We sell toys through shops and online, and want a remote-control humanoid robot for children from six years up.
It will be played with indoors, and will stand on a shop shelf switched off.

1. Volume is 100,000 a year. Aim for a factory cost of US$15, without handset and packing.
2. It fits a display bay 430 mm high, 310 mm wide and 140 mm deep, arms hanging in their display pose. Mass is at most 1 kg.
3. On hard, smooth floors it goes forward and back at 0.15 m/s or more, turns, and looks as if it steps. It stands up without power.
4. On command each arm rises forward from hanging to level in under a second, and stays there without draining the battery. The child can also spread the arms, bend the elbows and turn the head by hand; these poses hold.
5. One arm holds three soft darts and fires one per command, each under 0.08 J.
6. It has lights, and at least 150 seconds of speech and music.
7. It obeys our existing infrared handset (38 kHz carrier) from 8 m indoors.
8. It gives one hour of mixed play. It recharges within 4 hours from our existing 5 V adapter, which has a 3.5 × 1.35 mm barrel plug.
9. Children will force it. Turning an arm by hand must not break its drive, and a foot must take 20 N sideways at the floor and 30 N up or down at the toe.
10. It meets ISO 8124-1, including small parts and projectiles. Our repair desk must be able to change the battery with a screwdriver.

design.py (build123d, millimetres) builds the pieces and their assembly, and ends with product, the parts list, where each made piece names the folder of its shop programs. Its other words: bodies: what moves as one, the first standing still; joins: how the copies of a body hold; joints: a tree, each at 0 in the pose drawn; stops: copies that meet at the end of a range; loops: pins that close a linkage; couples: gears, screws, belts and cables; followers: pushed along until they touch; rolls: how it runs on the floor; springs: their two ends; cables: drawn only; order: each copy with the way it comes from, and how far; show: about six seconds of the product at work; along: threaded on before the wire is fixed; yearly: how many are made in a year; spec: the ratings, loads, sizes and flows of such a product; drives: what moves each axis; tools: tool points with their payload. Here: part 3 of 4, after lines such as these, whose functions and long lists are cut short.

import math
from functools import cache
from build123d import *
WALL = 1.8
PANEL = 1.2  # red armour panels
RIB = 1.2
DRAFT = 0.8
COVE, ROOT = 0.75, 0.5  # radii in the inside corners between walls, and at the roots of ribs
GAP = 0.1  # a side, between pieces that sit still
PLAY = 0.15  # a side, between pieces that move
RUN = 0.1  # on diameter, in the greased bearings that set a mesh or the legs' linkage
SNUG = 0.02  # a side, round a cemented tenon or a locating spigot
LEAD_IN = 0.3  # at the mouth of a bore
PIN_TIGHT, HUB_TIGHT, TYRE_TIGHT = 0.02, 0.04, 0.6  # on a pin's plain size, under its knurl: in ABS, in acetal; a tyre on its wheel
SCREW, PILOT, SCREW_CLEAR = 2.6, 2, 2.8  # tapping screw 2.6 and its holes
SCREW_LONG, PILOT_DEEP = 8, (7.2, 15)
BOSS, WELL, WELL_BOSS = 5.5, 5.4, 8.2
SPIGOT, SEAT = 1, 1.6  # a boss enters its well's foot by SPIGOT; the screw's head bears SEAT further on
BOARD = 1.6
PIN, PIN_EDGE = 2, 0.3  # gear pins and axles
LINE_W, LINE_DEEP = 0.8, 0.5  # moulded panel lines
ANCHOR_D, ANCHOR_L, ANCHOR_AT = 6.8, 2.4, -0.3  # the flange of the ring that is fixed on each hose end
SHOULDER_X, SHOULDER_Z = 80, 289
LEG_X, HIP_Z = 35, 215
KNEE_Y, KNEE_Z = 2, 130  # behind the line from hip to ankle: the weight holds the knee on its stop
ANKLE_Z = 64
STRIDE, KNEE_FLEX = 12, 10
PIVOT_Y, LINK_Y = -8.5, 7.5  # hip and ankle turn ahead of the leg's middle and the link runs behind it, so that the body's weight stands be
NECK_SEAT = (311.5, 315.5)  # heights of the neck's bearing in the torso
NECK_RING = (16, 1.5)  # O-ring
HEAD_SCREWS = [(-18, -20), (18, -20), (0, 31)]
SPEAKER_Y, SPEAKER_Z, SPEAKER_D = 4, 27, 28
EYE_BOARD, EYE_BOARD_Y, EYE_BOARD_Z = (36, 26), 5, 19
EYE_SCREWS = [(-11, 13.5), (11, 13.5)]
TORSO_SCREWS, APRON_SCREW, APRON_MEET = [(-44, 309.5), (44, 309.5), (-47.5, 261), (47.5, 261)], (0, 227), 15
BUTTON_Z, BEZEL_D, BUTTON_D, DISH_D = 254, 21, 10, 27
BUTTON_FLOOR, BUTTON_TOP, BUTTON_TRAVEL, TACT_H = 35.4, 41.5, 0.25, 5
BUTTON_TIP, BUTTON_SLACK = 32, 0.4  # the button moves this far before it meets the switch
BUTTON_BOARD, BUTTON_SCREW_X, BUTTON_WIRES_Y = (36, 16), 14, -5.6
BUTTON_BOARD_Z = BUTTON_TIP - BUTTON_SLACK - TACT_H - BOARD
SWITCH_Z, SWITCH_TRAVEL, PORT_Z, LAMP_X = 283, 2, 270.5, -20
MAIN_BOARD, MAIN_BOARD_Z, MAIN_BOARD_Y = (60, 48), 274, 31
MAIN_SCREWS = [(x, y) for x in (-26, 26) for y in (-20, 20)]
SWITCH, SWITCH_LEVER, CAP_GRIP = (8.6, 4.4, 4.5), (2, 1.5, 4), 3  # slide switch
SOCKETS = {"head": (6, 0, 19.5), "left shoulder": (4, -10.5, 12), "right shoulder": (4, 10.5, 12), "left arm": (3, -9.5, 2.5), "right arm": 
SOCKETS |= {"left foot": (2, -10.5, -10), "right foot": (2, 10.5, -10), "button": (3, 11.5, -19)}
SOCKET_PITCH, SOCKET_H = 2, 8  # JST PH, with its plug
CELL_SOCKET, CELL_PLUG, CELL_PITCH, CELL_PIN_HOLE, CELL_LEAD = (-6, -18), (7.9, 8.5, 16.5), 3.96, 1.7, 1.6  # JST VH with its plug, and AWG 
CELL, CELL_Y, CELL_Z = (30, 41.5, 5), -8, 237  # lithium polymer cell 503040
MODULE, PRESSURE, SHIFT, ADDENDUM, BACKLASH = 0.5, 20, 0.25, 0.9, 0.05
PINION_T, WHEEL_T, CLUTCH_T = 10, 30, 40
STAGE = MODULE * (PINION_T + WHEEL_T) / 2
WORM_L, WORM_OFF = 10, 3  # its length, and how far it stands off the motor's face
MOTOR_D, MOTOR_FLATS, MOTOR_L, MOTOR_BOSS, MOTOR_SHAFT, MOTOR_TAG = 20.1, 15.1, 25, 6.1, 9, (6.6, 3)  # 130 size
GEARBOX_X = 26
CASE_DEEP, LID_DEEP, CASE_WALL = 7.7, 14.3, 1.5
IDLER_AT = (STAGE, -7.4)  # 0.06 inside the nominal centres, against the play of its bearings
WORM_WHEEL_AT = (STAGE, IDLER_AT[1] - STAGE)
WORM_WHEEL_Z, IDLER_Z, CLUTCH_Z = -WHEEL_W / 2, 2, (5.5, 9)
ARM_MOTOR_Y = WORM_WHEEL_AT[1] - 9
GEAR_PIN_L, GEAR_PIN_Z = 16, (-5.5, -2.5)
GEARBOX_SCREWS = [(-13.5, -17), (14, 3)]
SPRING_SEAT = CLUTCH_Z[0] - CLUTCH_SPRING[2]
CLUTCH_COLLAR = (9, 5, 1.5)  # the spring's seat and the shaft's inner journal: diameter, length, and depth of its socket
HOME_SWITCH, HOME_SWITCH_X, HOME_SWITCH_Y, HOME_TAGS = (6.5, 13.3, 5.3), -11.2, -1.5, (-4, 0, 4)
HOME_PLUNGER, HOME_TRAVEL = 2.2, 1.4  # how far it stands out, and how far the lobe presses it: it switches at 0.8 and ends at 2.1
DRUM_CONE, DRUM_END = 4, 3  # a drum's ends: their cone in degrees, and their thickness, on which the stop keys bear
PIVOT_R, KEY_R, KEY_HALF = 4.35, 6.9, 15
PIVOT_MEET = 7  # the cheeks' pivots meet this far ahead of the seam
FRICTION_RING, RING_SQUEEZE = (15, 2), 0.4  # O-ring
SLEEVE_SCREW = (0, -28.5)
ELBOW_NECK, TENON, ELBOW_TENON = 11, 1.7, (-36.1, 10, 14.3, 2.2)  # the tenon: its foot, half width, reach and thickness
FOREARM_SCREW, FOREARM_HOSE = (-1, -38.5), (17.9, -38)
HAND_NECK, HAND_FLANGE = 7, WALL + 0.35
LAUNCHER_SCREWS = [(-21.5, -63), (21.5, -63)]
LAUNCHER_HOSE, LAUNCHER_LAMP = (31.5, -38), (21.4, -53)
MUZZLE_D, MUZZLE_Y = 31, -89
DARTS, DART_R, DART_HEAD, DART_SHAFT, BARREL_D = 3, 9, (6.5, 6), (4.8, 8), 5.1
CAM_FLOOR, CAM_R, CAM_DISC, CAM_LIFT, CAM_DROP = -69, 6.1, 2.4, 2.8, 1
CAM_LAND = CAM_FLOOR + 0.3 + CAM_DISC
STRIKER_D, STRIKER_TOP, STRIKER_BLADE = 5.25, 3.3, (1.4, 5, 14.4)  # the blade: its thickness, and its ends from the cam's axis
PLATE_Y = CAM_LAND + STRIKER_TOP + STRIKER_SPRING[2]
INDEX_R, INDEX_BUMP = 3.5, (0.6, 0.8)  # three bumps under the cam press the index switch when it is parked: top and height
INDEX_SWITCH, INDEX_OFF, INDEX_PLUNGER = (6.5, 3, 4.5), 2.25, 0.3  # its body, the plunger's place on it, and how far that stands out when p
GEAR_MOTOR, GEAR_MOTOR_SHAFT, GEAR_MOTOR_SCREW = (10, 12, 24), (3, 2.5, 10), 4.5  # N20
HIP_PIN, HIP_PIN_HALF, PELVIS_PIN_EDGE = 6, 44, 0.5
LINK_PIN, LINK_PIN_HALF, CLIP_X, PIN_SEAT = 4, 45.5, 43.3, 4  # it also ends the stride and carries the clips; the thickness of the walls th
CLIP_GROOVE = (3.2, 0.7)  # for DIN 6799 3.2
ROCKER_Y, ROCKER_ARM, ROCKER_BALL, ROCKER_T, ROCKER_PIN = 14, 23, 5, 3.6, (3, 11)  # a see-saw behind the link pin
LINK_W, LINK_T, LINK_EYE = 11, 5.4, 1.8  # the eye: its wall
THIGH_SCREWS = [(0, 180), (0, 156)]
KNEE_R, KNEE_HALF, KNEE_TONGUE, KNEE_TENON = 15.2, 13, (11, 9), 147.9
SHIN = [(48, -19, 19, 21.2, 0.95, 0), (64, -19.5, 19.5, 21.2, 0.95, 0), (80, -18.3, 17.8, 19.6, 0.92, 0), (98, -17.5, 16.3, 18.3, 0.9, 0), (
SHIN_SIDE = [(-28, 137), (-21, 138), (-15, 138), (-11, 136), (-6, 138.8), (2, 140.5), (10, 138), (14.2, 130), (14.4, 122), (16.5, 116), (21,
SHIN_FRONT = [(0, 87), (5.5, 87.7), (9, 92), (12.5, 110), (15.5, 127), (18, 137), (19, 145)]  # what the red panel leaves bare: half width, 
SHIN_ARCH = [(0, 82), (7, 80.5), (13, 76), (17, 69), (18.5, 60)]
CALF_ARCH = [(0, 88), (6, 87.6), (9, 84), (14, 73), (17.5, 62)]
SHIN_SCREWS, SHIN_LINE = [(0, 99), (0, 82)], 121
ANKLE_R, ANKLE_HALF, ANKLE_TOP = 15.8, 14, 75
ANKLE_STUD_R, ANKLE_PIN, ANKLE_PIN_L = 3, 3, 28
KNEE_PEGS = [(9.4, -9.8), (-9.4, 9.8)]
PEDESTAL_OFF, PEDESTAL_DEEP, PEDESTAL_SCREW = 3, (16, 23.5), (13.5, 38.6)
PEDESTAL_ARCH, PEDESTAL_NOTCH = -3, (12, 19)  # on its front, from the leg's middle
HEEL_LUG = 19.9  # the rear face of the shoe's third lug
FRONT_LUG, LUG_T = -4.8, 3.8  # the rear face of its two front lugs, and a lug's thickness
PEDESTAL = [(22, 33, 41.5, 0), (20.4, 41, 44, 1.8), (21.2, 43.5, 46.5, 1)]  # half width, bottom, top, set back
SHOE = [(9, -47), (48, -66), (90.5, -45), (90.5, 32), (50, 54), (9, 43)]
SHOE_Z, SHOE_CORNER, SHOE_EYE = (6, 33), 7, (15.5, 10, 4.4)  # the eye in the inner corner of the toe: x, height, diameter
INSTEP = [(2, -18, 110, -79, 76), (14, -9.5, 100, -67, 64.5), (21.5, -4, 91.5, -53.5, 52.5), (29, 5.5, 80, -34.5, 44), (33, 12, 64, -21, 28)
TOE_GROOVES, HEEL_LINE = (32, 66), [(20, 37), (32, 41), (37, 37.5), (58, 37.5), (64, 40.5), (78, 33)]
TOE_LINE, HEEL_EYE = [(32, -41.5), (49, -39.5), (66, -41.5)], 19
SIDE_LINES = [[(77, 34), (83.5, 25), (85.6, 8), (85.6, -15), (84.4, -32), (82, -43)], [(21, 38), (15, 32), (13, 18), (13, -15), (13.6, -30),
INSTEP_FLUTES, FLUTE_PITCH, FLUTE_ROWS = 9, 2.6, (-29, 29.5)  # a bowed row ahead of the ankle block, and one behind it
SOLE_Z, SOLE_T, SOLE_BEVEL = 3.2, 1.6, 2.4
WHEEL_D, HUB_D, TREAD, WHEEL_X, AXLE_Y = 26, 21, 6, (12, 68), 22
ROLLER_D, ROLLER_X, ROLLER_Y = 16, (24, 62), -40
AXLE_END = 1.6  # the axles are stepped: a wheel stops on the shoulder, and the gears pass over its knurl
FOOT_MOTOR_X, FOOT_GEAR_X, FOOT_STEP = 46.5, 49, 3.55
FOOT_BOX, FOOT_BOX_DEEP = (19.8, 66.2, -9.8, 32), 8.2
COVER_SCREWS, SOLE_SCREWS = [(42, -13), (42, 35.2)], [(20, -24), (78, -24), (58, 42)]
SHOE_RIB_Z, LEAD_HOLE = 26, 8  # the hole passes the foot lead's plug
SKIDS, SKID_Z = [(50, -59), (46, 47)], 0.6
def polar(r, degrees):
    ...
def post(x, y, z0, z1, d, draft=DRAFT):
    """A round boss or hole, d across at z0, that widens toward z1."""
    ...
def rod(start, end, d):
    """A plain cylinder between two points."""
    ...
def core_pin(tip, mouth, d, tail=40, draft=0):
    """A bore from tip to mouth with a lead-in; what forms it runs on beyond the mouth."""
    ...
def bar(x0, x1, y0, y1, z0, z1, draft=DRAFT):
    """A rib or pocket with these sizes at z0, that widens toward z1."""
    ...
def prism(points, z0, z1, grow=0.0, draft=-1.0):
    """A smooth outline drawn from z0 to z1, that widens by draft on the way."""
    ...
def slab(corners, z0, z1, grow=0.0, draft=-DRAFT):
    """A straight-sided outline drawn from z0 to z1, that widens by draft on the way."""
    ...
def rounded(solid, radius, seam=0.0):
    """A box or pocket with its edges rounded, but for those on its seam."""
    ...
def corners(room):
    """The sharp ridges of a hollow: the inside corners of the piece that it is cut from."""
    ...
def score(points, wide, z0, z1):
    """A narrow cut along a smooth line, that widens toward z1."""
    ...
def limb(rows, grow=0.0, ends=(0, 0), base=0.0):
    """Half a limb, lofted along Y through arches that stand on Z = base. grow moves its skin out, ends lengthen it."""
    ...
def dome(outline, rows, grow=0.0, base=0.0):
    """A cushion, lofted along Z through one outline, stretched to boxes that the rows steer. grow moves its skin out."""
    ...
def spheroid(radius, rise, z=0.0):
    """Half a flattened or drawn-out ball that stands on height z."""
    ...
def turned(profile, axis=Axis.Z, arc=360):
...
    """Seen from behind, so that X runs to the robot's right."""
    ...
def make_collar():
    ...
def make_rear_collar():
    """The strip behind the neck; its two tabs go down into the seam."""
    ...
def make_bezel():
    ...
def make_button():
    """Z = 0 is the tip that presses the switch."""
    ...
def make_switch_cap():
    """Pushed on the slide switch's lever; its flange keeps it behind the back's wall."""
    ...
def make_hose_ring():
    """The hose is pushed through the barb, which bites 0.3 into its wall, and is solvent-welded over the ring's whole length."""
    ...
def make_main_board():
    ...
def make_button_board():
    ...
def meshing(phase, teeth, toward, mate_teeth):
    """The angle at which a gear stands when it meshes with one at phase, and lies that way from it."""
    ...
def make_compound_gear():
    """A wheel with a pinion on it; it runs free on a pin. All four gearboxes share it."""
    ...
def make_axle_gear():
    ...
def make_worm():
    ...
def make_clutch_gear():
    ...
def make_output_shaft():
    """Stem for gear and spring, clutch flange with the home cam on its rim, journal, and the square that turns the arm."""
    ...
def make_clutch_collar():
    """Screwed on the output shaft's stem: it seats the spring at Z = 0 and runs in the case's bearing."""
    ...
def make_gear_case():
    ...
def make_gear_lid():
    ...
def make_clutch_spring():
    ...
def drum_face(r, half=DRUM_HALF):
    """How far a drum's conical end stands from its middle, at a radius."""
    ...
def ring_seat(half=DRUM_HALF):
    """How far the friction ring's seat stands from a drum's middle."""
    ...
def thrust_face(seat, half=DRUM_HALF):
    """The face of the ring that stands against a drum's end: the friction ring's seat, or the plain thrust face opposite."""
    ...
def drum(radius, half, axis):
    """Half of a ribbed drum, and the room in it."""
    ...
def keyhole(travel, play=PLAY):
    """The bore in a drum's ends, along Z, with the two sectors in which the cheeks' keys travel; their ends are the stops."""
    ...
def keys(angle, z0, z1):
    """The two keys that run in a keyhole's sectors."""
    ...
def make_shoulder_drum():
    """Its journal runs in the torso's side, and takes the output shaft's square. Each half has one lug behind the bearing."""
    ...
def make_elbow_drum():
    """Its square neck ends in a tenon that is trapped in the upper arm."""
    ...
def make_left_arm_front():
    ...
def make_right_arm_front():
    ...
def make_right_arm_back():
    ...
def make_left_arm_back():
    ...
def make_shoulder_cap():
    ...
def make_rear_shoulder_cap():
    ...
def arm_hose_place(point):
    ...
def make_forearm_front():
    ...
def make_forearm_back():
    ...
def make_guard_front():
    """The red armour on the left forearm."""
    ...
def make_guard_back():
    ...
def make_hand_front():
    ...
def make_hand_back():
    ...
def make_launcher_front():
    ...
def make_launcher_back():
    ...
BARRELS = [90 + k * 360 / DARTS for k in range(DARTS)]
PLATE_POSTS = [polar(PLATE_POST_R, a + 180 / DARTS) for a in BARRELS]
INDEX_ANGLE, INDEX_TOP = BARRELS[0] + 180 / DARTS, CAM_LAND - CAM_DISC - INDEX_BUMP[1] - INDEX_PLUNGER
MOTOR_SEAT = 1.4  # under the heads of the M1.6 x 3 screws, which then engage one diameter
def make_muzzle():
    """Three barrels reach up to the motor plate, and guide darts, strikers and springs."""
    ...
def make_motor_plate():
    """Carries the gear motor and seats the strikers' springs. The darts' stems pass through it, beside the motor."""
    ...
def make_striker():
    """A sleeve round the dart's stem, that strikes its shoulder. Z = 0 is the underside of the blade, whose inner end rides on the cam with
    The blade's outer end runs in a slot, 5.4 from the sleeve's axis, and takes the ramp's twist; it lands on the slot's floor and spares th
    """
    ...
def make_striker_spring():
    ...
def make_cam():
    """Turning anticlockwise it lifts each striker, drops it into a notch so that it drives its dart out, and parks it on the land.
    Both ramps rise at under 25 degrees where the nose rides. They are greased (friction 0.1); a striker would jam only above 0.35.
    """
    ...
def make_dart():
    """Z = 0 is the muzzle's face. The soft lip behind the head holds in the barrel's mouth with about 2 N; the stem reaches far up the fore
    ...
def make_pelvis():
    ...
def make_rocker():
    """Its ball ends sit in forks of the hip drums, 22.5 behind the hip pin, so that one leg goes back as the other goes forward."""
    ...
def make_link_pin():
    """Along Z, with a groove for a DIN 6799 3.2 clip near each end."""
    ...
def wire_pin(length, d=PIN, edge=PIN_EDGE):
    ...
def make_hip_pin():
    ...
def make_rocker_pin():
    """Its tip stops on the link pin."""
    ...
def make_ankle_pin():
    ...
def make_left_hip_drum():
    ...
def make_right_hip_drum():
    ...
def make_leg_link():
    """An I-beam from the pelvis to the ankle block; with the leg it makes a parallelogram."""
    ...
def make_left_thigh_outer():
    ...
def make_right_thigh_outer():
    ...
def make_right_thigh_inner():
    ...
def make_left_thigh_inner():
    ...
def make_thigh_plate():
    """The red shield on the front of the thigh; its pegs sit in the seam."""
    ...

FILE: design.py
def knee_block(rear):
    """Half of the silver knee, about its axis. Its tongue ends in tenons for the thigh."""
    skin, room = drum(KNEE_R, KNEE_HALF, Axis.X)
    (half, deep), foot = KNEE_TONGUE, KNEE_TENON - KNEE_Z
    slot, pegs = LINK_W / 2 + 0.6, [(-x if rear else x, y) for x, y in KNEE_PEGS]
    with BuildPart() as hollow:
        add([room, bar(1.6 - half, half - 1.6, -KNEE_R - 2, foot + 4, -1, deep - 1.6, -0.55)])
        add(dowel_bosses(pegs, 12), mode=Mode.SUBTRACT)
    with BuildPart() as part:
        add([skin, bar(-half, half, 9, foot + TENON - 0.1, 0, deep, -0.55), bar(-half - 2.2, half + 2.2, foot, foot + TENON, 0, deep - 0.1, -0.55)])
        if rear:
            add([bar(-slot - 2.4, slot + 2.4, -10, 3, 4, KNEE_R + 2.6, -1)] + [bar(x - 0.8, x + 0.8, -9.4, -4.4, KNEE_R + 2, KNEE_R + 3.3, -10) for x in (-6, -2, 2, 6)])
        add(hollow, mode=Mode.SUBTRACT)
        if rear:
            add(bar(-slot, slot, -KNEE_R - 2, foot + 4, KNEE_R + 4, 0) - bar(-10, 10, -12, 1.5, KNEE_R + 0.4, 21, 1), mode=Mode.SUBTRACT)  # the link swings here
        add(Plane((0, 0, 0), x_dir=(0, -1, 0), z_dir=(1, 0, 0)).location * keyhole(KNEE_FLEX, RUN / 2), mode=Mode.SUBTRACT)
        add(dowels(pegs, rear), mode=Mode.SUBTRACT if rear else Mode.ADD)
    return part.part


def make_knee_front():
    return knee_block(rear=False)


def make_knee_back():
    return knee_block(rear=True)


SHIN_STUDS = [((KNEE_Y, KNEE_Z), KNEE_HALF, PIVOT_R, PIVOT_R), ((PIVOT_Y, ANKLE_Z), ANKLE_HALF, ANKLE_STUD_R, -PIVOT_Y - ANKLE_STUD_R - 1)]  # place, the drum's half width, radius, and where its shoulder bears on the drum
STUD_CORE = 4  # the red panel's pegs are cemented in the studs' core holes


@cache
def shin(inner):
    """Half of a shin, with the studs that knee and ankle turn on. The inner one seats the knee's friction ring."""
    room = limb(SHIN, -WALL, (1, 1), -1)
    with BuildPart() as hollow:
        add(room)
        add(bosses(SHIN_SCREWS, inner), mode=Mode.SUBTRACT)
        for (x, y), half, r, bears in SHIN_STUDS:
            shoulder = drum_face(bears, half) + GAP
            add(Pos(x, y) * Rot(0, 0, 70) * turned([(0, half - 3.4), (r - 0.45, half - 3.4), (r - 0.03, half - 3), (r, shoulder), (r + 1, shoulder), (r + 1.3, 26), (0, 26)]), mode=Mode.SUBTRACT)
        thrust = thrust_face(seat=inner, half=KNEE_HALF)
        friction = Rot(0, 0, 160) * turned(thrust + [(thrust[-1][0] + 0.2, 26), (KEY_R - 0.4, 26)])
        add([Pos(KNEE_Y, KNEE_Z) * solid for solid in keys(-90 - KNEE_FLEX / 2, KNEE_HALF - DRUM_END + 0.2, 26) + [friction]], mode=Mode.SUBTRACT)
    with BuildPart() as part:
        add(limb(SHIN))
        add([hollow.part, score([(-25, SHIN_LINE), (-10, SHIN_LINE)], LINE_W - 0.2, -1, 25) - limb(SHIN, -LINE_DEEP, base=-2)], mode=Mode.SUBTRACT)
        add(prism(SHIN_SIDE, 0, 25), mode=Mode.INTERSECT)
        if not inner:
            add(spigots(SHIN_SCREWS))
        add(screw_holes(SHIN_SCREWS, inner, room), mode=Mode.SUBTRACT)
        for (x, y), half, *_ in SHIN_STUDS:
            seat = roof(limb(SHIN), x, y) - 2.9
            add([post(x, y, seat, 26, STUD_CORE, 0), post(x, y, half - 1.6, seat, STUD_CORE - 0.6, 1)], mode=Mode.SUBTRACT)
    return part.part


def make_left_shin_outer():
    return shin(inner=False)


def make_right_shin_outer():
    return other_hand(shin(inner=False))


def make_right_shin_inner():
    return shin(inner=True)


def make_left_shin_inner():
    return other_hand(shin(inner=True))


def window(edge, way):
    """What a shin panel leaves bare on its front (way -1) or back (way 1), below or above a line of (half width, height)."""
    with BuildPart() as part:
        with BuildSketch(Plane.YZ):
            with BuildLine():
                Spline([(y, half) for half, y in edge])
                Polyline(edge[0][::-1], (edge[0][1], -1), (edge[-1][1], -1), edge[-1][::-1])
            make_face()
        extrude(amount=30 * way)
    return part.part


@cache
def make_left_shin_panel():
    """The red armour on the outer side of the shin."""
    under = limb(SHIN, GAP, (1, 1), -1)
    pegs = [post(x, y, roof(under, x, y) - 2.8, 30, STUD_CORE - GAP, 0) for (x, y), *_ in SHIN_STUDS]
    with BuildPart() as part:
        add(limb(SHIN, GAP + PANEL))
        add(under.cut(*pegs), mode=Mode.SUBTRACT)
        add(prism(SHIN_SIDE, -1, 25, -0.4), mode=Mode.INTERSECT)
        add([window(SHIN_FRONT, -1), window(SHIN_ARCH, -1), window(CALF_ARCH, 1)], mode=Mode.SUBTRACT)
    return part.part


def make_right_shin_panel():
    return other_hand(make_left_shin_panel())


@cache
def make_right_inner_panel():
    with BuildPart() as part:
        add(make_left_shin_panel())
        add([post(x, y, 10, 30, WELL + 0.4, 0) for x, y in SHIN_SCREWS], mode=Mode.SUBTRACT)
    return part.part


def make_left_inner_panel():
    return other_hand(make_right_inner_panel())


ANKLE_SCREWS = [(PEDESTAL_OFF + s * PEDESTAL_SCREW[0], PEDESTAL_SCREW[1]) for s in (1, -1)]


@cache
def ankle_block(rear):
    """Half of the silver ankle: a ribbed drum on a stepped pedestal; X points away from the robot's middle."""
    skin, room = (Pos(0, ANKLE_Z) * solid for solid in drum(ANKLE_R, ANKLE_HALF, Axis.X))
    deep, top = PEDESTAL_DEEP[rear], PEDESTAL[-1][2]
    inside, slot = PEDESTAL[1][0] - 1.4, LINK_W / 2 + PLAY
    with BuildPart() as hollow:
        add([room, bar(WALL + 0.6 - ANKLE_HALF, ANKLE_HALF - WALL - 0.6, top - 4, ANKLE_Z - 6, 0, 9.5, -DRAFT), rounded(bar(PEDESTAL_OFF - inside, PEDESTAL_OFF + inside, SHOE_Z[1] - 2, top - WALL, 0, deep - 3.2, -DRAFT), ROOT)])
        pedestal_room = hollow.part
        add(bosses(ANKLE_SCREWS, rear) + [bar(-20, 20, ANKLE_TOP - 1.3, ANKLE_TOP + 10, 0, 20, 1)], mode=Mode.SUBTRACT)
        if rear:  # the hollow peg that enters the shoe's heel lug
            add(post(PEDESTAL_OFF, PEDESTAL_SCREW[1], HEEL_LUG - 4, deep, BOSS) - post(PEDESTAL_OFF, PEDESTAL_SCREW[1], deep, HEEL_LUG - 5, 2.4), mode=Mode.SUBTRACT)
        else:  # a rib under each boss stops on the foot of the shoe's front lug, and keeps the peg in the heel lug
            add([bar(x - RIB / 2, x + RIB / 2, SHOE_Z[1] + 0.4, y, LUG_T - FRONT_LUG, deep, 0.55) for x, y in ANKLE_SCREWS], mode=Mode.SUBTRACT)
    with BuildPart() as part:
        add([skin, bar(0.8 - ANKLE_HALF, ANKLE_HALF - 0.8, top - 1, ANKLE_Z - 6, 0, 11.3, -DRAFT)])
        add([bar(PEDESTAL_OFF - half, PEDESTAL_OFF + half, low, high, 0, deep - back, -0.55) for half, low, high, back in PEDESTAL])
        fillet([edge for edge in part.edges(Select.NEW) if abs(edge.center().Y - top) < PLAY and edge.center().Z > GAP], COVE)  # the stem's root
        with BuildSketch(Plane.XY.offset(deep - 0.5)):  # the arch on its face
            with Locations((PEDESTAL_OFF if rear else PEDESTAL_ARCH, SHOE_Z[1] + 0.4)):
                Ellipse(9.5 if rear else 14, 6.6)
                Rectangle(40, 10, align=(Align.CENTER, Align.MIN), mode=Mode.INTERSECT)
        extrude(amount=1.2)
        add(hollow, mode=Mode.SUBTRACT)
        add(bar(-20, 20, ANKLE_TOP, ANKLE_TOP + 10, 0, 20, 1), mode=Mode.SUBTRACT)
        if rear:
            add(bar(-slot, slot, ANKLE_Z + 3, ANKLE_TOP + 1, 13.6, 0), mode=Mode.SUBTRACT)  # the link swings here
        else:
            add(spigots(ANKLE_SCREWS))
            add(bar(*PEDESTAL_NOTCH, SHOE_Z[1] - 1, SHOE_Z[1] + 2.6, deep - 1, deep + 2, 3), mode=Mode.SUBTRACT)
            add(bar(-3, 3, ANKLE_Z + 3, ANKLE_TOP + 1, 5, 0), mode=Mode.SUBTRACT)  # for the foot's lead
        add(screw_holes(ANKLE_SCREWS, rear, pedestal_room), mode=Mode.SUBTRACT)
    return part.part


def ankle_pin_hole():
    return core_pin((-16, ANKLE_Z, LINK_Y), (drum_face(LINK_Y, ANKLE_HALF), ANKLE_Z, LINK_Y), ANKLE_PIN - PIN_TIGHT)


def ankle_bore():
    """For the shin's studs."""
    return rod((-16, ANKLE_Z, -PIVOT_Y), (60, ANKLE_Z, -PIVOT_Y), 2 * ANKLE_STUD_R + RUN)

@cache
def make_left_ankle_front():
    with BuildPart() as part:
        add(ankle_block(rear=False))
        add(ankle_bore(), mode=Mode.SUBTRACT)
    return part.part


def make_right_ankle_front():
    return other_hand(make_left_ankle_front())


@cache
def make_right_ankle_back():
    with BuildPart() as part:
        add(ankle_block(rear=True))
        add(ankle_pin_hole(), mode=Mode.SUBTRACT)
    return part.part


def make_left_ankle_back():
    return other_hand(make_right_ankle_back())


# ---------------------------------------------------------------- Feet

AXLE_Z, ROLLER_Z, SOLE_TOP = WHEEL_D / 2, ROLLER_D / 2, SOLE_Z + SOLE_T
SOLE_MEET = SOLE_TOP + 2 * SPIGOT + SEAT
FOOT_MOTOR_Y, FOOT_PIN_Y = AXLE_Y - 2 * STAGE, AXLE_Y - STAGE
FOOT_PIN_X, FOOT_PIN_L = FOOT_MOTOR_X + 0.7, 18
SHOE_LUGS = [(LEG_X + x, FRONT_LUG) for x, _ in ANKLE_SCREWS] + [(LEG_X + PEDESTAL_OFF, HEEL_LUG)]
ROLLER_RIBS = (ROLLER_X[0] + TREAD + 0.55, ROLLER_X[1] - 2.55)


def shoe_plan(inset=0.0):
    with BuildSketch() as plan:
        with BuildLine():
            ThreePointArc(*SHOE[:3])
            Line(*SHOE[2:4])
            ThreePointArc(*SHOE[3:])
            Line(SHOE[5], SHOE[0])
        make_face()
        fillet(plan.vertices(), SHOE_CORNER)
        if inset:
            offset(amount=-inset)
    return plan.sketch


def instep(grow=0.0):
    outline = [(math.copysign(abs(x) ** 0.6, x), math.copysign(abs(y) ** 0.6, y)) for x, y in (polar(1, a) for a in range(10, 370, 20))]
    return dome(outline, INSTEP, grow, base=grow)


@cache
def shoe_blank():
    """The left shoe. Three lugs stand up into the ankle block."""
    low, top = SHOE_Z
    with BuildPart() as hollow:
        extrude(Pos(0, 0, low) * shoe_plan(WALL), top, taper=1)
        add(instep(-WALL), mode=Mode.INTERSECT)
        room = hollow.part
        fillet([edge for edge in corners(hollow) if low + GAP < edge.center().Z < top - WALL - GAP], COVE)
        add([bar(x - 0.7, x + 0.7, -45 if y < 0 else 5, 34, SHOE_RIB_Z, top) for x, y in SHOE_LUGS], mode=Mode.SUBTRACT)  # ribs under the lugs
        fillet([edge for edge in corners(hollow) if edge.center().Z > SHOE_RIB_Z + GAP], ROOT)
        add(bosses(SOLE_SCREWS, False, SOLE_MEET), mode=Mode.SUBTRACT)
        add([bar(x + 0.3, x + 1.7, ROLLER_Y - 2.5, ROLLER_Y + 2.5, ROLLER_Z + PIN / 2 + 0.05, top) for x in ROLLER_RIBS], mode=Mode.SUBTRACT)  # these bear on the roller axle
    with BuildPart() as lines:
        add([bar(x - 0.5, x + 0.5, -58, -40, 10, top, 1) for x in TOE_GROOVES] + [score(line, LINE_W, 15, top + 1) for line in SIDE_LINES + [TOE_LINE]])
        for row in FLUTE_ROWS:
            for k in range(-(INSTEP_FLUTES // 2), INSTEP_FLUTES // 2 + 1):
                x, y = LEG_X + PEDESTAL_OFF + k * FLUTE_PITCH, row + math.copysign(k * k / 5, row)
                add(bar(x - LINE_W / 2, x + LINE_W / 2, y - 1.5, y + 1.5, 25, top + 1, 1))
        add(slab(HEEL_LINE + [(x, y + 1) for x, y in HEEL_LINE[::-1]], 15, top, draft=0))
        add(instep(-LINE_DEEP), mode=Mode.SUBTRACT)
    with BuildPart() as part:
        extrude(Pos(0, 0, low) * shoe_plan(), top, taper=1)
        add(instep(), mode=Mode.INTERSECT)
        add(hollow, mode=Mode.SUBTRACT)
        add(lines, mode=Mode.SUBTRACT)
        add([bar(x - 5.2, x + 5.2, y - LUG_T, y, top - 0.5, PEDESTAL_SCREW[1] + 5.4, -DRAFT) for x, y in SHOE_LUGS])
        add(spigots(SOLE_SCREWS, SOLE_MEET))
        add(pilots(SOLE_SCREWS, room, SOLE_MEET - SPIGOT) + [post(LEG_X, -1, top - 4, top + 1, LEAD_HOLE, 0)], mode=Mode.SUBTRACT)
    return part.part


def shoe_pins():
    """Through the lugs, for the ankle block's screw bosses and peg, and the eye in the toe."""
    x, z, d = SHOE_EYE
    return [rod((x, -110, z), (x, SHOE[0][1] + 1, z), d)] + [rod((x, -110, PEDESTAL_SCREW[1]), (x, y + 1.8, PEDESTAL_SCREW[1]), BOSS + 0.4) for x, y in SHOE_LUGS]


def heel_eye():
    _, z, d = SHOE_EYE
    return rod((HEEL_EYE, SHOE[5][1] - 1, z), (HEEL_EYE, 110, z), d)


@cache
def make_left_shoe():
    with BuildPart() as part:
        add(shoe_blank())
        add(shoe_pins() + [heel_eye()], mode=Mode.SUBTRACT)
    return part.part


def make_right_shoe():
    return other_hand(make_left_shoe())


def drive_tub(way):
    """The half of a foot's gearbox below (way -1) or above (way 1) its shafts."""
    x0, x1, y0, y1 = FOOT_BOX
    floor, motor_back = AXLE_Z + way * FOOT_BOX_DEEP, FOOT_MOTOR_X - MOTOR_L
    along = lambda y, a, b, d: rod((a, y, AXLE_Z), (b, y, AXLE_Z), d)
    with BuildPart() as part:
        add(bar(x0, x1, y0, y1, AXLE_Z, floor + way * 1.4, -way * DRAFT))
        fillet([edge for edge in part.edges() if AXLE_Z + GAP < edge.center().Z or floor < edge.center().Z < AXLE_Z - GAP], COVE + 1.4)  # the lower half stands in the sole
        pockets = ((motor_back - GAP, FOOT_MOTOR_X - GAP), (FOOT_MOTOR_X + 1.7, FOOT_GEAR_X + 4 * FOOT_STEP + PLAY))
        add([rounded(bar(a, b, y0 + 1.5, y1 - 1.5, floor, AXLE_Z), COVE, AXLE_Z) for a, b in pockets], mode=Mode.SUBTRACT)
        add([bar(x, x + RIB, FOOT_MOTOR_Y - 6, FOOT_MOTOR_Y + 6, AXLE_Z + way * (MOTOR_FLATS / 2 + 0.05), floor + way * 0.5, 0) for x in (motor_back + 7, FOOT_MOTOR_X - 5)])  # on the motor's flats
        add([along(FOOT_MOTOR_Y, x0 - 1, FOOT_MOTOR_X + 3, MOTOR_BOSS + 2 * GAP), along(AXLE_Y, x0 - 1, x1 + 1, PIN + PLAY), along(FOOT_PIN_Y, FOOT_PIN_X - GAP, FOOT_PIN_X + FOOT_PIN_L + GAP, PIN)], mode=Mode.SUBTRACT)
        add(bar(x0 - 1, motor_back + 1, FOOT_MOTOR_Y - 7.8, FOOT_MOTOR_Y + 7.8, AXLE_Z, AXLE_Z + way * 1.4, 0), mode=Mode.SUBTRACT)  # for its terminals
    return part.part


@cache
def make_left_sole():
    """A shallow tray with a bevelled rim, that carries the drive."""
    rim, (_, _, box_front, box_rear) = SHOE_Z[0], FOOT_BOX
    with BuildPart() as part:
        loft([Pos(0, 0, SOLE_Z) * shoe_plan(SOLE_BEVEL), Pos(0, 0, rim - 0.6) * shoe_plan(0.05), Pos(0, 0, rim) * shoe_plan()], ruled=True)
        loft([Pos(0, 0, SOLE_TOP) * shoe_plan(WALL + 1.2), Pos(0, 0, rim) * shoe_plan(WALL)], ruled=True, mode=Mode.SUBTRACT)
        add([drive_tub(-1)] + [post(x, y, AXLE_Z, SOLE_TOP - 0.5, BOSS) for x, y in COVER_SCREWS] + [post(x, y, SOLE_MEET, SOLE_TOP - 0.5, WELL_BOSS, 1) for x, y in SOLE_SCREWS])
        add([bar(x - 2, x + 2, y, wall, AXLE_Z, SOLE_TOP - 0.5) for (x, y), wall in zip(COVER_SCREWS, (box_front + 0.5, box_rear - 0.5))])  # tie the bosses to the gearbox
        floor = next(face for face in part.faces() if abs(face.center().Z - SOLE_TOP) < GAP and face.inner_wires())
        fillet(floor.inner_wires().edges(), COVE)  # round the gearbox and the bosses
        add([bar(x, x + 2, ROLLER_Y - 3, ROLLER_Y + 3, ROLLER_Z + 0.6, SOLE_TOP - 0.5) for x in ROLLER_RIBS] + [post(x, y, SOLE_Z + 0.5, SKID_Z, 5.5, -25) for x, y in SKIDS])
        add(bar(FOOT_MOTOR_X + 1, FOOT_GEAR_X + FOOT_STEP - PLAY, AXLE_Y - 1, AXLE_Y + 2.4, AXLE_Z - 1.4, SOLE_TOP - 0.5))  # keeps the second gear in mesh
        add([rod((20, ROLLER_Y, ROLLER_Z), (70, ROLLER_Y, ROLLER_Z), PIN + PLAY), bar(20, 70, ROLLER_Y - (PIN + PLAY) / 2, ROLLER_Y + (PIN + PLAY) / 2, ROLLER_Z, ROLLER_Z + 2, 0)], mode=Mode.SUBTRACT)
        add([post(x, y, AXLE_Z, AXLE_Z + SPIGOT, BOSS - 1.2, 0) for x, y in COVER_SCREWS])  # these locate the cover, and with it the upper halves of the bearings
        add([pilot(x, y, AXLE_Z + SPIGOT, SOLE_TOP) for x, y in COVER_SCREWS], mode=Mode.SUBTRACT)
        add([Pos(0, 0, SOLE_MEET) * Rot(180, 0, 0) * well for well in wells([(x, -y) for x, y in SOLE_SCREWS], top=8)], mode=Mode.SUBTRACT)
        with BuildSketch(Plane.XY.offset(SOLE_Z)):
            for xs, y, long in ((WHEEL_X, AXLE_Y, WHEEL_D - 3), (ROLLER_X, ROLLER_Y, ROLLER_D + 0.5)):
                with Locations(*[(x + TREAD / 2, y) for x in xs]):
                    Rectangle(TREAD + 0.9, long)
        extrude(amount=rim - SOLE_Z, mode=Mode.SUBTRACT)
    return part.part


def make_right_sole():
    return other_hand(make_left_sole())


@cache
def make_left_gear_cover():
    with BuildPart() as part:
        add(drive_tub(1))
        add([bar(x - 3.5, x + 3.5, y - 3.7, y + 3.7, AXLE_Z, AXLE_Z + SPIGOT + SEAT, -1) for x, y in COVER_SCREWS])
        add([post(x, y, AXLE_Z, AXLE_Z + SPIGOT + SEAT, SCREW_CLEAR, 0) for x, y in COVER_SCREWS], mode=Mode.SUBTRACT)
        add([core_pin((x, y, AXLE_Z + SPIGOT + GAP), (x, y, AXLE_Z), BOSS - 1.2 + 2 * SNUG, 1) for x, y in COVER_SCREWS], mode=Mode.SUBTRACT)
    return part.part


def make_right_gear_cover():
    return other_hand(make_left_gear_cover())


def wheel(d, rim):
    """A plain disc: rim, web and a hub that is pressed on the axle."""
    bore, web = (AXLE_END - HUB_TIGHT) / 2, (TREAD - 1.6) / 2
    with BuildPart() as part:
        with BuildSketch(Plane.XZ):
            half = [(bore, LEAD_IN), (bore + LEAD_IN, 0), (bore + 1.8, 0), (bore + 1.9, web), (d / 2 - 1.5, web), (d / 2 - 1.4, 0), (d / 2 - rim, 0), (d / 2, TREAD / 2)]
            Polygon(*half, *[(r, TREAD - z) for r, z in half[-2::-1]], align=None)
        revolve(axis=Axis.Z)
    return part.part


def make_wheel():
    return wheel(HUB_D, 0.05)


def make_roller():
    return wheel(ROLLER_D, 0.2)


def make_tyre():
    """Stretched over the wheel's rim."""
    with BuildPart() as part:
        with BuildSketch():
            Circle(WHEEL_D / 2)
            Circle((HUB_D - TYRE_TIGHT) / 2, mode=Mode.SUBTRACT)
        extrude(amount=TREAD)
        chamfer(part.edges().filter_by(GeomType.CIRCLE).group_by(SortBy.RADIUS)[-1], 0.7)
    return part.part


# ---------------------------------------------------------------- Bought parts

ON_FLOOR, HANGING = (Align.CENTER, Align.CENTER, Align.MIN), (Align.CENTER, Align.CENTER, Align.MAX)


def pan_screw(shank, head, high, crown):
    """The head bears on Z = 0 and has a cross recess."""
    with BuildPart() as part:
        with BuildSketch(Plane.XZ):
            Polygon(*shank, (head / 2, 0), (head / 2, high * 0.55), (crown / 2, high), (0, high), align=None)
        revolve(axis=Axis.Z)
        with PolarLocations(0, 2, angular_range=180), Locations((0, 0, high)):
            Box(crown * 0.8, crown * 0.2, high, mode=Mode.SUBTRACT)
    return part.part


def make_tapping_screw(length):
    return pan_screw([(0, -length), (0.25, -length), (SCREW / 2, 0.8 * SCREW - length), (SCREW / 2, 0)], 4.9, 2.16, 3.3)


def make_motor_screw():
    return pan_screw([(0, -3), (0.6, -3), (0.8, -2.8), (0.8, 0)], 3.2, 1.3, 2)


def make_clip():
    """DIN 6799 3.2, open to -X."""
    with BuildPart() as part:
        with BuildSketch():
            Circle(3.5)
            Circle(CLIP_GROOVE[0] / 2, mode=Mode.SUBTRACT)
            Polygon((0, 1.35), (-1.2, 1.35), (-3.5, 2), (-3.5, -2), (-1.2, -1.35), (0, -1.35), align=None, mode=Mode.SUBTRACT)
        extrude(amount=CLIP_GROOVE[1] - GAP)
    return part.part


def make_o_ring(bore, cord):
    with BuildPart() as part:
        Torus((bore + cord) / 2, cord / 2)
    return part.part


def make_lamp(d, high):
    with BuildPart() as part:
        Cylinder(d / 2 + 0.4, 1, align=ON_FLOOR)
        Cylinder(d / 2, high - d / 2, align=ON_FLOOR)
        add(spheroid(d / 2, d / 2, high - d / 2))
        with Locations((-1.25, 0), (1.25, 0)):
            Box(0.5, 0.5, 4, align=HANGING)
    return part.part


def make_power_lamp():
    """A 3 mm lamp on its spacer."""
    with BuildPart() as part:
        add([Pos(0, 0, 4) * make_lamp(3, 5.2), post(0, 0, 0, 4, 4, 0)])
    return part.part


def motor_can(d, flats, top, length):
    with BuildSketch(Plane.XY.offset(top)) as outline:
        Circle(d / 2)
        Rectangle(d + 1, flats, mode=Mode.INTERSECT)
    return extrude(outline.sketch, -length, mode=Mode.PRIVATE)


def make_motor():
    with BuildPart() as part:
        add(motor_can(MOTOR_D, MOTOR_FLATS, 0, MOTOR_L - 5))
        fillet(part.faces().sort_by(Axis.Z)[-1].edges(), 0.9)
        add(motor_can(MOTOR_D - 1, MOTOR_FLATS - 1, 5 - MOTOR_L, 5))  # end cap
        Cylinder(MOTOR_BOSS / 2, 1.6, align=ON_FLOOR)
        Cylinder(PIN / 2 + 0.02, 5.2, mode=Mode.SUBTRACT)
        with Locations((0, 0, -MOTOR_L)):
            Cylinder(MOTOR_BOSS / 2, 1.5, align=HANGING)
            with Locations((-MOTOR_TAG[0], 0), (MOTOR_TAG[0], 0)):
                Box(0.4, 2, MOTOR_TAG[1], align=HANGING)
    return part.part


def make_motor_shaft():
    with BuildPart() as part:
        add(post(0, 0, -2.5, MOTOR_SHAFT, PIN, 0))
        chamfer(part.edges().group_by(Axis.Z)[-1], 0.2)
    return part.part


def make_gear_motor():
    (flats, wide, long), gears = GEAR_MOTOR, 9
    with BuildPart() as part:
        Box(wide, flats, gears, align=HANGING)
        add(motor_can(wide, flats, -gears, long - gears))
        Cylinder(2, 0.8, align=ON_FLOOR)
        Cylinder(GEAR_MOTOR_SHAFT[0] / 2 + 0.03, 9.2, mode=Mode.SUBTRACT)
        with Locations((-GEAR_MOTOR_SCREW, 0), (GEAR_MOTOR_SCREW, 0)):
            Cylinder(0.8, 4, mode=Mode.SUBTRACT)
        with Locations((-4, 0, -long), (4, 0, -long)):
            Box(0.4, 1.8, 3, align=HANGING)
    return part.part


def make_gear_motor_shaft():
    d, flat, long = GEAR_MOTOR_SHAFT
    with BuildPart() as part:
        add(post(0, 0, -4.5, long, d, 0))
        add(bar(-d, d, flat - d / 2, d, 1, long, 0), mode=Mode.SUBTRACT)
    return part.part


def make_cell():
    with BuildPart() as part:
        Box(*CELL, align=ON_FLOOR)
        fillet(part.edges().filter_by(Axis.Y), 1.5)
    return part.part


def make_speaker():
    """The rim lies on Z = 0 and the sound goes to +Z."""
    r = SPEAKER_D / 2
    with BuildPart() as part:
        with BuildSketch(Plane.XZ):
            Polygon((0, -5), (6.75, -5), (6.75, -3.1), (r - 2.6, -3.1), (r - 2.3, -1.1), (r, -1.1), (r, 0), (r - 2, 0), (r - 2, -0.4), (4.9, -1.8), (0, -0.6), align=None)
        revolve(axis=Axis.Z)
        add(bar(-4, 4, -10.5, -8, -3, -3.7, 0))  # solder pads
    return part.part


def make_tact_switch():
    with BuildPart() as part:
        Box(6, 6, 3.5, align=ON_FLOOR)
        add(post(0, 0, 2.2, 4, 3.7, 0), mode=Mode.SUBTRACT)
        with GridLocations(7.5, 4.5, 2, 2):
            Box(1.5, 0.7, 0.3, align=ON_FLOOR)
    return part.part


def make_tact_plunger():
    with BuildPart() as part:
        add(post(0, 0, 2.2 + BUTTON_TRAVEL, TACT_H, 3.5, 0))
    return part.part


def make_slide_switch():
    with BuildPart() as part:
        Box(*SWITCH, align=ON_FLOOR)
        with Locations((0, 0, SWITCH[2])):
            Box(SWITCH_LEVER[0] + SWITCH_TRAVEL, SWITCH_LEVER[1] + 0.2, 4, mode=Mode.SUBTRACT)
    return part.part


def make_slide_lever():
    long, wide, high = SWITCH_LEVER
    with BuildPart() as part:
        add(bar(-long / 2, long / 2, -wide / 2, wide / 2, SWITCH[2] - 1.95, SWITCH[2] + high, 0))
    return part.part


def make_home_switch():
    """The face with the plunger is X = 0."""
    high, long, thick = HOME_SWITCH
    with BuildPart() as part:
        with Locations((-high / 2, HOME_SWITCH_Y)):
            Box(high, long, thick)
        with Locations(*[(-high - 1.75, HOME_SWITCH_Y + y) for y in HOME_TAGS]):
            Box(3.5, 0.5, 1.2)
        add(rod((-3, 0, 0), (1, 0, 0), 1.7), mode=Mode.SUBTRACT)
    return part.part


def make_home_plunger():
    with BuildPart() as part:
        add(rod((-0.9, 0, 0), (HOME_PLUNGER, 0, 0), 1.6))
        fillet(part.edges().group_by(Axis.X)[-1], 0.6)
    return part.part


def make_index_switch():
    """The face with the plunger is Z = 0."""
    long, wide, high = INDEX_SWITCH
    with BuildPart() as part:
        with Locations((-INDEX_OFF, 0)):
            Box(long, wide, high, align=HANGING)
        with Locations(*[(x - INDEX_OFF, 0, -high) for x in (-1.8, 1.8)]):
            Box(0.9, 0.4, 2.5, align=HANGING)
        add(post(0, 0, -3, 0, 1.3, 0), mode=Mode.SUBTRACT)
    return part.part


def make_index_plunger():
    with BuildPart() as part:
        add(post(0, 0, -2.2, INDEX_PLUNGER, 1.2, 0))
        fillet(part.edges().group_by(Axis.Z)[-1], 0.5)
    return part.part


def make_cell_connector():
    """A JST VH socket with its latched plug; it fits none of the other sockets."""
    long, wide, high = CELL_PLUG
    with BuildPart() as part:
        Box(long, wide, 3.2, align=ON_FLOOR)
        Box(long - 0.1, wide - 2.4, high, align=ON_FLOOR)
        add(bar(-2, 2, 0, wide / 2, 3.2, 11, 0))
        with Locations((0, 0, high)), GridLocations(CELL_PITCH, 0, 2, 1):
            Box(2.6, 3, 4, mode=Mode.SUBTRACT)
    return part.part


def make_charging_socket():
    """Upright socket for a 3.5 x 1.35 barrel plug."""
    with BuildPart() as part:
        Box(7, 7, 6.2, align=ON_FLOOR)
        Cylinder(2.2, 8.3, align=ON_FLOOR)
        add(post(0, 0, 1, 9, 3.6, 0) - post(0, 0, 0, 7.5, 1.35, 0), mode=Mode.SUBTRACT)
    return part.part


def make_connector(ways):
    """A JST PH socket with its keyed plug."""
    long = SOCKET_PITCH * (ways - 1)
    with BuildPart() as part:
        Box(long + 3.9, 4.5, 6, align=ON_FLOOR)
        Box(long + 2.6, 3.4, SOCKET_H, align=ON_FLOOR)
        add(bar(-long / 2 + 0.4, long / 2 - 0.4, 1.7, 3, 2, 7, 0), mode=Mode.SUBTRACT)
        with Locations((0, 0, SOCKET_H)), GridLocations(SOCKET_PITCH, 0, ways, 1):
            Box(1.3, 1.6, 3, mode=Mode.SUBTRACT)
    return part.part


# ---------------------------------------------------------------- Where the pieces stand

SIDES = {1: "left", -1: "right"}
OVER = Rot(180, 0, 0)
BOX = {s: Pos(s * GEARBOX_X, 0, SHOULDER_Z) * SIDE[s] for s in SIDES}
ARM_MOTOR = {s: BOX[s] * Pos(0, ARM_MOTOR_Y) * Rot(-90, 0, 0) for s in SIDES}
HOME = {s: BOX[s] * Pos(HOME_SWITCH_X, 0, LID_DEEP - GAP - HOME_SWITCH[2] / 2) for s in SIDES}
SHOULDER = {s: Pos(s * SHOULDER_X, 0, SHOULDER_Z) * Rot(0, 0, 90 - 90 * s) for s in SIDES}
KNEE = {s: LEG[s] * Pos(0, KNEE_Y, KNEE_Z) for s in SIDES}
LEFT_FOREARM, LAUNCHER_SHELL, WORKS = FORE[1] * FRONT, FORE[-1] * REAR, FORE[-1]
HAND_AT = LEFT_FOREARM * AT_WRIST
HAND_LAMP = HAND_AT * Pos(0, HAND_FLANGE + TENON + 1) * Rot(90, 0, 0)
LAUNCHER_LAMP_AT = LAUNCHER_SHELL * Pos(LAUNCHER_LAMP[0] - 1, LAUNCHER_LAMP[1]) * Rot(0, 90, 0)
CAM_AT = WORKS * Pos(0, 0, CAM_LAND) * Rot(0, 0, BARRELS[0])
CAM_SHAFT = WORKS * Pos(0, 0, PLATE_Y + WALL) * Rot(0, 0, BARRELS[0]) * Rot(0, 180, 0)
CAM_MOTOR = CAM_SHAFT * Rot(0, 0, 90)
INDEX = WORKS * Rot(0, 0, INDEX_ANGLE) * Pos(INDEX_R, 0, INDEX_TOP)
STRIKERS = [WORKS * Rot(0, 0, a) * Pos(DART_R, 0, CAM_LAND) for a in BARRELS]
HOSE_ENDS = {1: (FRONT * hose_places()[0], LEFT_FOREARM * arm_hose_place(FOREARM_HOSE)), -1: (FRONT * hose_places()[1], LAUNCHER_SHELL * arm_hose_place(LAUNCHER_HOSE))}
EYES = HEAD * FRONT * Pos(0, 0, EYE_BOARD_Z)
SPEAKER = HEAD * REAR * Pos(0, SPEAKER_Y, SPEAKER_Z)
BUTTON = FRONT * Pos(0, BUTTON_Z, BUTTON_BOARD_Z)
MAIN = REAR * Pos(0, MAIN_BOARD_Z, MAIN_BOARD_Y - BOARD)
SWITCH_AT = REAR * Pos(0, SWITCH_Z, MAIN_BOARD_Y)
LEVER = SWITCH_AT * Pos(-SWITCH_TRAVEL / 2, 0)
PLUGS = {name: MAIN * Pos(x, y) * OVER for name, (_, x, y) in SOCKETS.items()}
CELL_PLUG_AT = MAIN * Pos(*CELL_SOCKET) * OVER
ROCKER_AT = Pos(0, ROCKER_Y, HIP_Z) * FRONT
CLUTCH_SCREW = Pos(0, 0, SPRING_SEAT - CLUTCH_COLLAR[2] - RIB) * OVER

# Each gear is turned so that its teeth lie in its neighbour's gaps
IDLER_TURN = meshing(0, CLUTCH_T, math.degrees(math.atan2(IDLER_AT[1], IDLER_AT[0])), PINION_T)
WORM_WHEEL_TURN = meshing(IDLER_TURN, WHEEL_T, -90, PINION_T)
WORM_TURN = WHEEL_T * WORM_WHEEL_TURN - 360 * (WORM_WHEEL_AT[1] - ARM_MOTOR_Y - WORM_OFF - WORM_L) / (math.pi * MODULE)
FOOT_TURNS = [0]
for toward in (0, 0, 180, 0):
    FOOT_TURNS.append(meshing(FOOT_TURNS[-1], PINION_T, toward, WHEEL_T))
FOOT_SHAFTS = (FOOT_PIN_Y, AXLE_Y, FOOT_PIN_Y, AXLE_Y)


def in_foot(s, x, y, z=AXLE_Z):
    """A place in a foot whose Z points away from the robot's middle."""
    return Pos(s * x, y, z) * SIDE[s]


def foot_gear(s, k):
    return in_foot(s, FOOT_GEAR_X + k * FOOT_STEP, FOOT_SHAFTS[k]) * Rot(0, 0, FOOT_TURNS[k + 1])


def in_wells(place, points, meet=0.0):
    """Where the screws of a rear half stand."""
    return [place * Pos(x, y, meet + SPIGOT + SEAT) for x, y in points]


def arm_wells(place, points):
    return in_wells(place, [(0, 0)], -PIVOT_MEET) + in_wells(place, points)


def sockets_of(ways):
    return [name for name in SOCKETS if SOCKETS[name][0] == ways]


if __name__ == "__main__":
    screw, compound_gear = make_tapping_screw(SCREW_LONG), make_compound_gear()
    motor, motor_shaft, friction_ring, hose_ring = make_motor(), make_motor_shaft(), make_o_ring(*FRICTION_RING), make_hose_ring()
    ear, gear_case, gear_lid, worm, clutch_gear, output_shaft = make_ear(), make_gear_case(), make_gear_lid(), make_worm(), make_clutch_gear(), make_output_shaft()
    shoulder_drum, elbow_drum, shoulder_cap, rear_shoulder_cap = make_shoulder_drum(), make_elbow_drum(), make_shoulder_cap(), make_rear_shoulder_cap()
    leg_link, thigh_plate, knee_front, knee_back, axle_gear = make_leg_link(), make_thigh_plate(), make_knee_front(), make_knee_back(), make_axle_gear()
    assembly = Compound(children=[
        FRONT * make_torso_front(),  # Torso front-1
        REAR * make_torso_back(),  # Torso back-1
        FRONT * make_collar(),  # Collar-1
        REAR * make_rear_collar(),  # Rear collar-1
        *[place * screw for place in in_wells(REAR, TORSO_SCREWS) + in_wells(REAR, [APRON_SCREW], -APRON_MEET)],  # Torso screw
        FRONT * Pos(0, BUTTON_Z, BUTTON_FLOOR) * make_bezel(),  # Bezel-1
        FRONT * Pos(0, BUTTON_Z, BUTTON_TIP) * make_button(),  # Button-1
        BUTTON * make_button_board(),  # Button board-1
        BUTTON * Pos(0, 0, BOARD) * make_tact_switch(),  # Tact switch-1
        BUTTON * Pos(0, 0, BOARD) * make_tact_plunger(),  # Tact plunger-1
        *[BUTTON * Pos(s * BUTTON_SCREW_X, 0) * OVER * screw for s in SIDES],  # Button screw
        MAIN * make_main_board(),  # Main board-1
        *[MAIN * Pos(x, y) * OVER * screw for x, y in MAIN_SCREWS],  # Board screw
        SWITCH_AT * make_slide_switch(),  # Main switch-1
        LEVER * make_slide_lever(),  # Switch lever-1
        LEVER * Pos(0, 0, SWITCH[2] + SWITCH_LEVER[2] - CAP_GRIP) * make_switch_cap(),  # Switch cap-1
        REAR * Pos(0, PORT_Z, MAIN_BOARD_Y) * make_charging_socket(),  # Charging socket-1
        REAR * Pos(-LAMP_X, PORT_Z, MAIN_BOARD_Y) * make_power_lamp(),  # Power lamp-1
        *[PLUGS[name] * make_connector(2) for name in sockets_of(2)],  # Two-way connector
        *[PLUGS[name] * make_connector(3) for name in sockets_of(3)],  # Three-way connector
        *[PLUGS[name] * make_connector(4) for name in sockets_of(4)],  # Four-way connector
        PLUGS["right arm"] * make_connector(5),  # Five-way connector-1
        PLUGS["head"] * make_connector(6),  # Six-way connector-1
        CELL_PLUG_AT * make_cell_connector(),  # Cell connector-1
        Pos(0, CELL_Y, CELL_Z) * make_cell(),  # Cell-1
        *[end * Pos(ANCHOR_AT, 0) * Rot(0, 90, 0) * hose_ring for s in SIDES for end in HOSE_ENDS[s]],  # Hose ring

        HEAD * FRONT * make_face_shell(),  # Face shell-1
        HEAD * REAR * make_head_back(),  # Head back-1
        HEAD * FRONT * make_visor(),  # Visor-1
        HEAD * FRONT * make_crest(),  # Crest-1
        HEAD * REAR * make_nape(),  # Nape-1
        *[HEAD * SIDE[s] * ear for s in SIDES],  # Ear
        EYES * Pos(0, EYE_BOARD_Y) * make_eye_board(),  # Eye board-1
        *[EYES * Pos(x, y) * OVER * screw for x, y in EYE_SCREWS],  # Eye screw
        SPEAKER * make_speaker(),  # Speaker-1
        *[place * screw for place in in_wells(HEAD * REAR, HEAD_SCREWS)],  # Head screw
        Pos(0, 0, sum(NECK_SEAT) / 2) * make_o_ring(*NECK_RING),  # Neck ring-1

        *[BOX[s] * gear_case for s in SIDES],  # Gear case
        *[BOX[s] * gear_lid for s in SIDES],  # Gear lid
        *[BOX[s] * Pos(x, y, LID_DEEP + CASE_WALL) * screw for s in SIDES for x, y in GEARBOX_SCREWS],  # Gearbox screw
        *[ARM_MOTOR[s] * motor for s in SIDES],  # Arm motor
        *[ARM_MOTOR[s] * motor_shaft for s in SIDES],  # Arm motor shaft
        *[ARM_MOTOR[s] * Pos(0, 0, WORM_OFF + WORM_L) * Rot(0, 0, WORM_TURN) * OVER * worm for s in SIDES],  # Worm
        *[BOX[s] * Pos(*at, z) * wire_pin(GEAR_PIN_L) for s in SIDES for at, z in zip((WORM_WHEEL_AT, IDLER_AT), GEAR_PIN_Z)],  # Gear pin
        *[BOX[s] * Pos(*WORM_WHEEL_AT, WORM_WHEEL_Z) * Rot(0, 0, WORM_WHEEL_TURN) * compound_gear for s in SIDES],  # Worm wheel
        *[BOX[s] * Pos(*IDLER_AT, IDLER_Z) * Rot(0, 0, IDLER_TURN) * compound_gear for s in SIDES],  # Idler gear
        *[BOX[s] * Pos(0, 0, CLUTCH_Z[0]) * clutch_gear for s in SIDES],  # Clutch gear
        *[BOX[s] * output_shaft for s in SIDES],  # Output shaft
        *[BOX[s] * Pos(0, 0, SPRING_SEAT) * make_clutch_spring() for s in SIDES],  # Clutch spring
        *[BOX[s] * Pos(0, 0, SPRING_SEAT) * make_clutch_collar() for s in SIDES],  # Clutch collar
        *[BOX[s] * CLUTCH_SCREW * screw for s in SIDES],  # Clutch screw
        *[HOME[s] * make_home_switch() for s in SIDES],  # Home switch
        *[HOME[s] * Pos(-HOME_TRAVEL, 0) * make_home_plunger() for s in SIDES],  # Home plunger

        *[SHOULDER[s] * Rot(turn, 0, 0) * shoulder_drum for s in SIDES for turn in (0, 180)],  # Shoulder drum
        *[ELBOW[s] * Rot(0, 90, 0) * Rot(turn, 0, 0) * elbow_drum for s in SIDES for turn in (0, 180)],  # Elbow drum
        *[ARM[s] * REAR * Pos(0, 0, ring_seat() - FRICTION_RING[1] / 2) * friction_ring for s in SIDES],  # Shoulder ring
        *[FORE[s] * REAR * Pos(0, 0, ring_seat() - FRICTION_RING[1] / 2) * friction_ring for s in SIDES],  # Elbow ring
        ARM[1] * FRONT * make_left_arm_front(),  # Left arm front-1
        ARM[1] * REAR * make_left_arm_back(),  # Left arm back-1
        ARM[-1] * FRONT * make_right_arm_front(),  # Right arm front-1
        ARM[-1] * REAR * make_right_arm_back(),  # Right arm back-1
        *[ARM[s] * FRONT * shoulder_cap for s in SIDES],  # Shoulder cap
        *[ARM[s] * REAR * rear_shoulder_cap for s in SIDES],  # Rear shoulder cap
        *[place * screw for s in SIDES for place in arm_wells(ARM[s] * REAR, [SLEEVE_SCREW])],  # Arm screw

        LEFT_FOREARM * make_forearm_front(),  # Forearm front-1
        FORE[1] * REAR * make_forearm_back(),  # Forearm back-1
        LEFT_FOREARM * make_guard_front(),  # Guard front-1
        FORE[1] * REAR * make_guard_back(),  # Guard back-1
        *[place * screw for place in arm_wells(FORE[1] * REAR, [(-FOREARM_SCREW[0], FOREARM_SCREW[1])])],  # Forearm screw
        HAND_AT * make_hand_front(),  # Hand front-1
        HAND_AT * Rot(0, 180, 0) * make_hand_back(),  # Hand back-1

        HAND_LAMP * make_lamp(3, 5.2),  # Hand lamp-1

        WORKS * FRONT * make_launcher_front(),  # Launcher front-1
        LAUNCHER_SHELL * make_launcher_back(),  # Launcher back-1
        *[place * screw for place in arm_wells(LAUNCHER_SHELL, LAUNCHER_SCREWS)],  # Launcher screw
        LAUNCHER_LAMP_AT * make_lamp(5, 8.6),  # Launcher lamp-1
        WORKS * make_muzzle(),  # Muzzle-1
        WORKS * make_motor_plate(),  # Motor plate-1
        *[place * screw for place in in_wells(WORKS, PLATE_POSTS, CAM_FLOOR)],  # Plate screw
        CAM_MOTOR * make_gear_motor(),  # Cam motor-1
        CAM_SHAFT * make_gear_motor_shaft(),  # Cam motor shaft-1
        *[CAM_MOTOR * Pos(s * GEAR_MOTOR_SCREW, 0, MOTOR_SEAT) * make_motor_screw() for s in SIDES],  # Motor screw
        CAM_AT * make_cam(),  # Cam-1
        INDEX * make_index_switch(),  # Index switch-1
        INDEX * make_index_plunger(),  # Index plunger-1
        *[place * make_striker() for place in STRIKERS],  # Striker
        *[place * Pos(0, 0, STRIKER_TOP) * make_striker_spring() for place in STRIKERS],  # Striker spring
        *[place * Pos(0, 0, MUZZLE_Y - CAM_LAND) * make_dart() for place in STRIKERS],  # Dart

        Pos() * make_pelvis(),  # Pelvis-1
        ROCKER_AT * make_rocker(),  # Rocker-1
        Pos(0, LINK_Y + LINK_PIN / 2, HIP_Z) * REAR * make_rocker_pin(),  # Rocker pin-1
        Pos(-HIP_PIN_HALF, PIVOT_Y, HIP_Z) * SIDE[1] * make_hip_pin(),  # Hip pin-1
        Pos(0, LINK_Y, HIP_Z) * SIDE[1] * make_link_pin(),  # Link pin-1
        *[Pos(s * CLIP_X, LINK_Y, HIP_Z) * SIDE[s] * Rot(0, 0, 90 - 90 * s) * make_clip() for s in SIDES],  # Hip clip
        LEG[1] * Pos(0, 0, HIP_Z) * FRONT * make_left_hip_drum(),  # Left hip drum-1
        LEG[-1] * Pos(0, 0, HIP_Z) * FRONT * make_right_hip_drum(),  # Right hip drum-1
        *[LEG[s] * Pos(0, LINK_Y) * SIDE[1] * leg_link for s in SIDES],  # Leg link
        LEG[1] * SIDE[1] * make_left_thigh_outer(),  # Left thigh outer-1
        LEG[1] * SIDE[-1] * make_left_thigh_inner(),  # Left thigh inner-1
        LEG[-1] * SIDE[-1] * make_right_thigh_outer(),  # Right thigh outer-1
        LEG[-1] * SIDE[1] * make_right_thigh_inner(),  # Right thigh inner-1
        *[LEG[s] * SIDE[1] * thigh_plate for s in SIDES],  # Thigh plate
        *[place * screw for s in SIDES for place in in_wells(LEG[s] * SIDE[-s], THIGH_SCREWS)],  # Thigh screw
        *[KNEE[s] * FRONT * knee_front for s in SIDES],  # Knee front
        *[KNEE[s] * REAR * knee_back for s in SIDES],  # Knee back
        *[KNEE[s] * SIDE[-s] * Pos(0, 0, ring_seat(KNEE_HALF) - FRICTION_RING[1] / 2) * friction_ring for s in SIDES],  # Knee ring
        LEG[1] * SIDE[1] * make_left_shin_outer(),  # Left shin outer-1
        LEG[1] * SIDE[-1] * make_left_shin_inner(),  # Left shin inner-1
        LEG[-1] * SIDE[-1] * make_right_shin_outer(),  # Right shin outer-1
        LEG[-1] * SIDE[1] * make_right_shin_inner(),  # Right shin inner-1
        LEG[1] * SIDE[1] * make_left_shin_panel(),  # Left shin panel-1
        LEG[1] * SIDE[-1] * make_left_inner_panel(),  # Left inner panel-1
        LEG[-1] * SIDE[-1] * make_right_shin_panel(),  # Right shin panel-1
        LEG[-1] * SIDE[1] * make_right_inner_panel(),  # Right inner panel-1
        *[place * screw for s in SIDES for place in in_wells(LEG[s] * SIDE[-s], SHIN_SCREWS)],  # Shin screw
        LEG[1] * FRONT * make_left_ankle_front(),  # Left ankle front-1
        LEG[1] * REAR * make_left_ankle_back(),  # Left ankle back-1
        LEG[-1] * FRONT * make_right_ankle_front(),  # Right ankle front-1
        LEG[-1] * REAR * make_right_ankle_back(),  # Right ankle back-1
        *[LEG[s] * Pos(-s * ANKLE_PIN_L / 2, LINK_Y, ANKLE_Z) * SIDE[s] * make_ankle_pin() for s in SIDES],  # Ankle pin
        *[place * screw for s in SIDES for place in in_wells(LEG[s] * REAR, [(-s * x, z) for x, z in ANKLE_SCREWS])],  # Ankle screw

        Pos() * make_left_shoe(),  # Left shoe-1
        Pos() * make_right_shoe(),  # Right shoe-1
        Pos() * make_left_sole(),  # Left sole-1
        Pos() * make_right_sole(),  # Right sole-1
        Pos() * make_left_gear_cover(),  # Left gear cover-1
        Pos() * make_right_gear_cover(),  # Right gear cover-1
        *[Pos(s * x, y, AXLE_Z + SPIGOT + SEAT) * screw for s in SIDES for x, y in COVER_SCREWS],  # Cover screw
        *[Pos(s * x, y, SOLE_TOP + SPIGOT) * OVER * screw for s in SIDES for x, y in SOLE_SCREWS],  # Sole screw
        *[in_foot(s, FOOT_MOTOR_X, FOOT_MOTOR_Y) * motor for s in SIDES],  # Foot motor
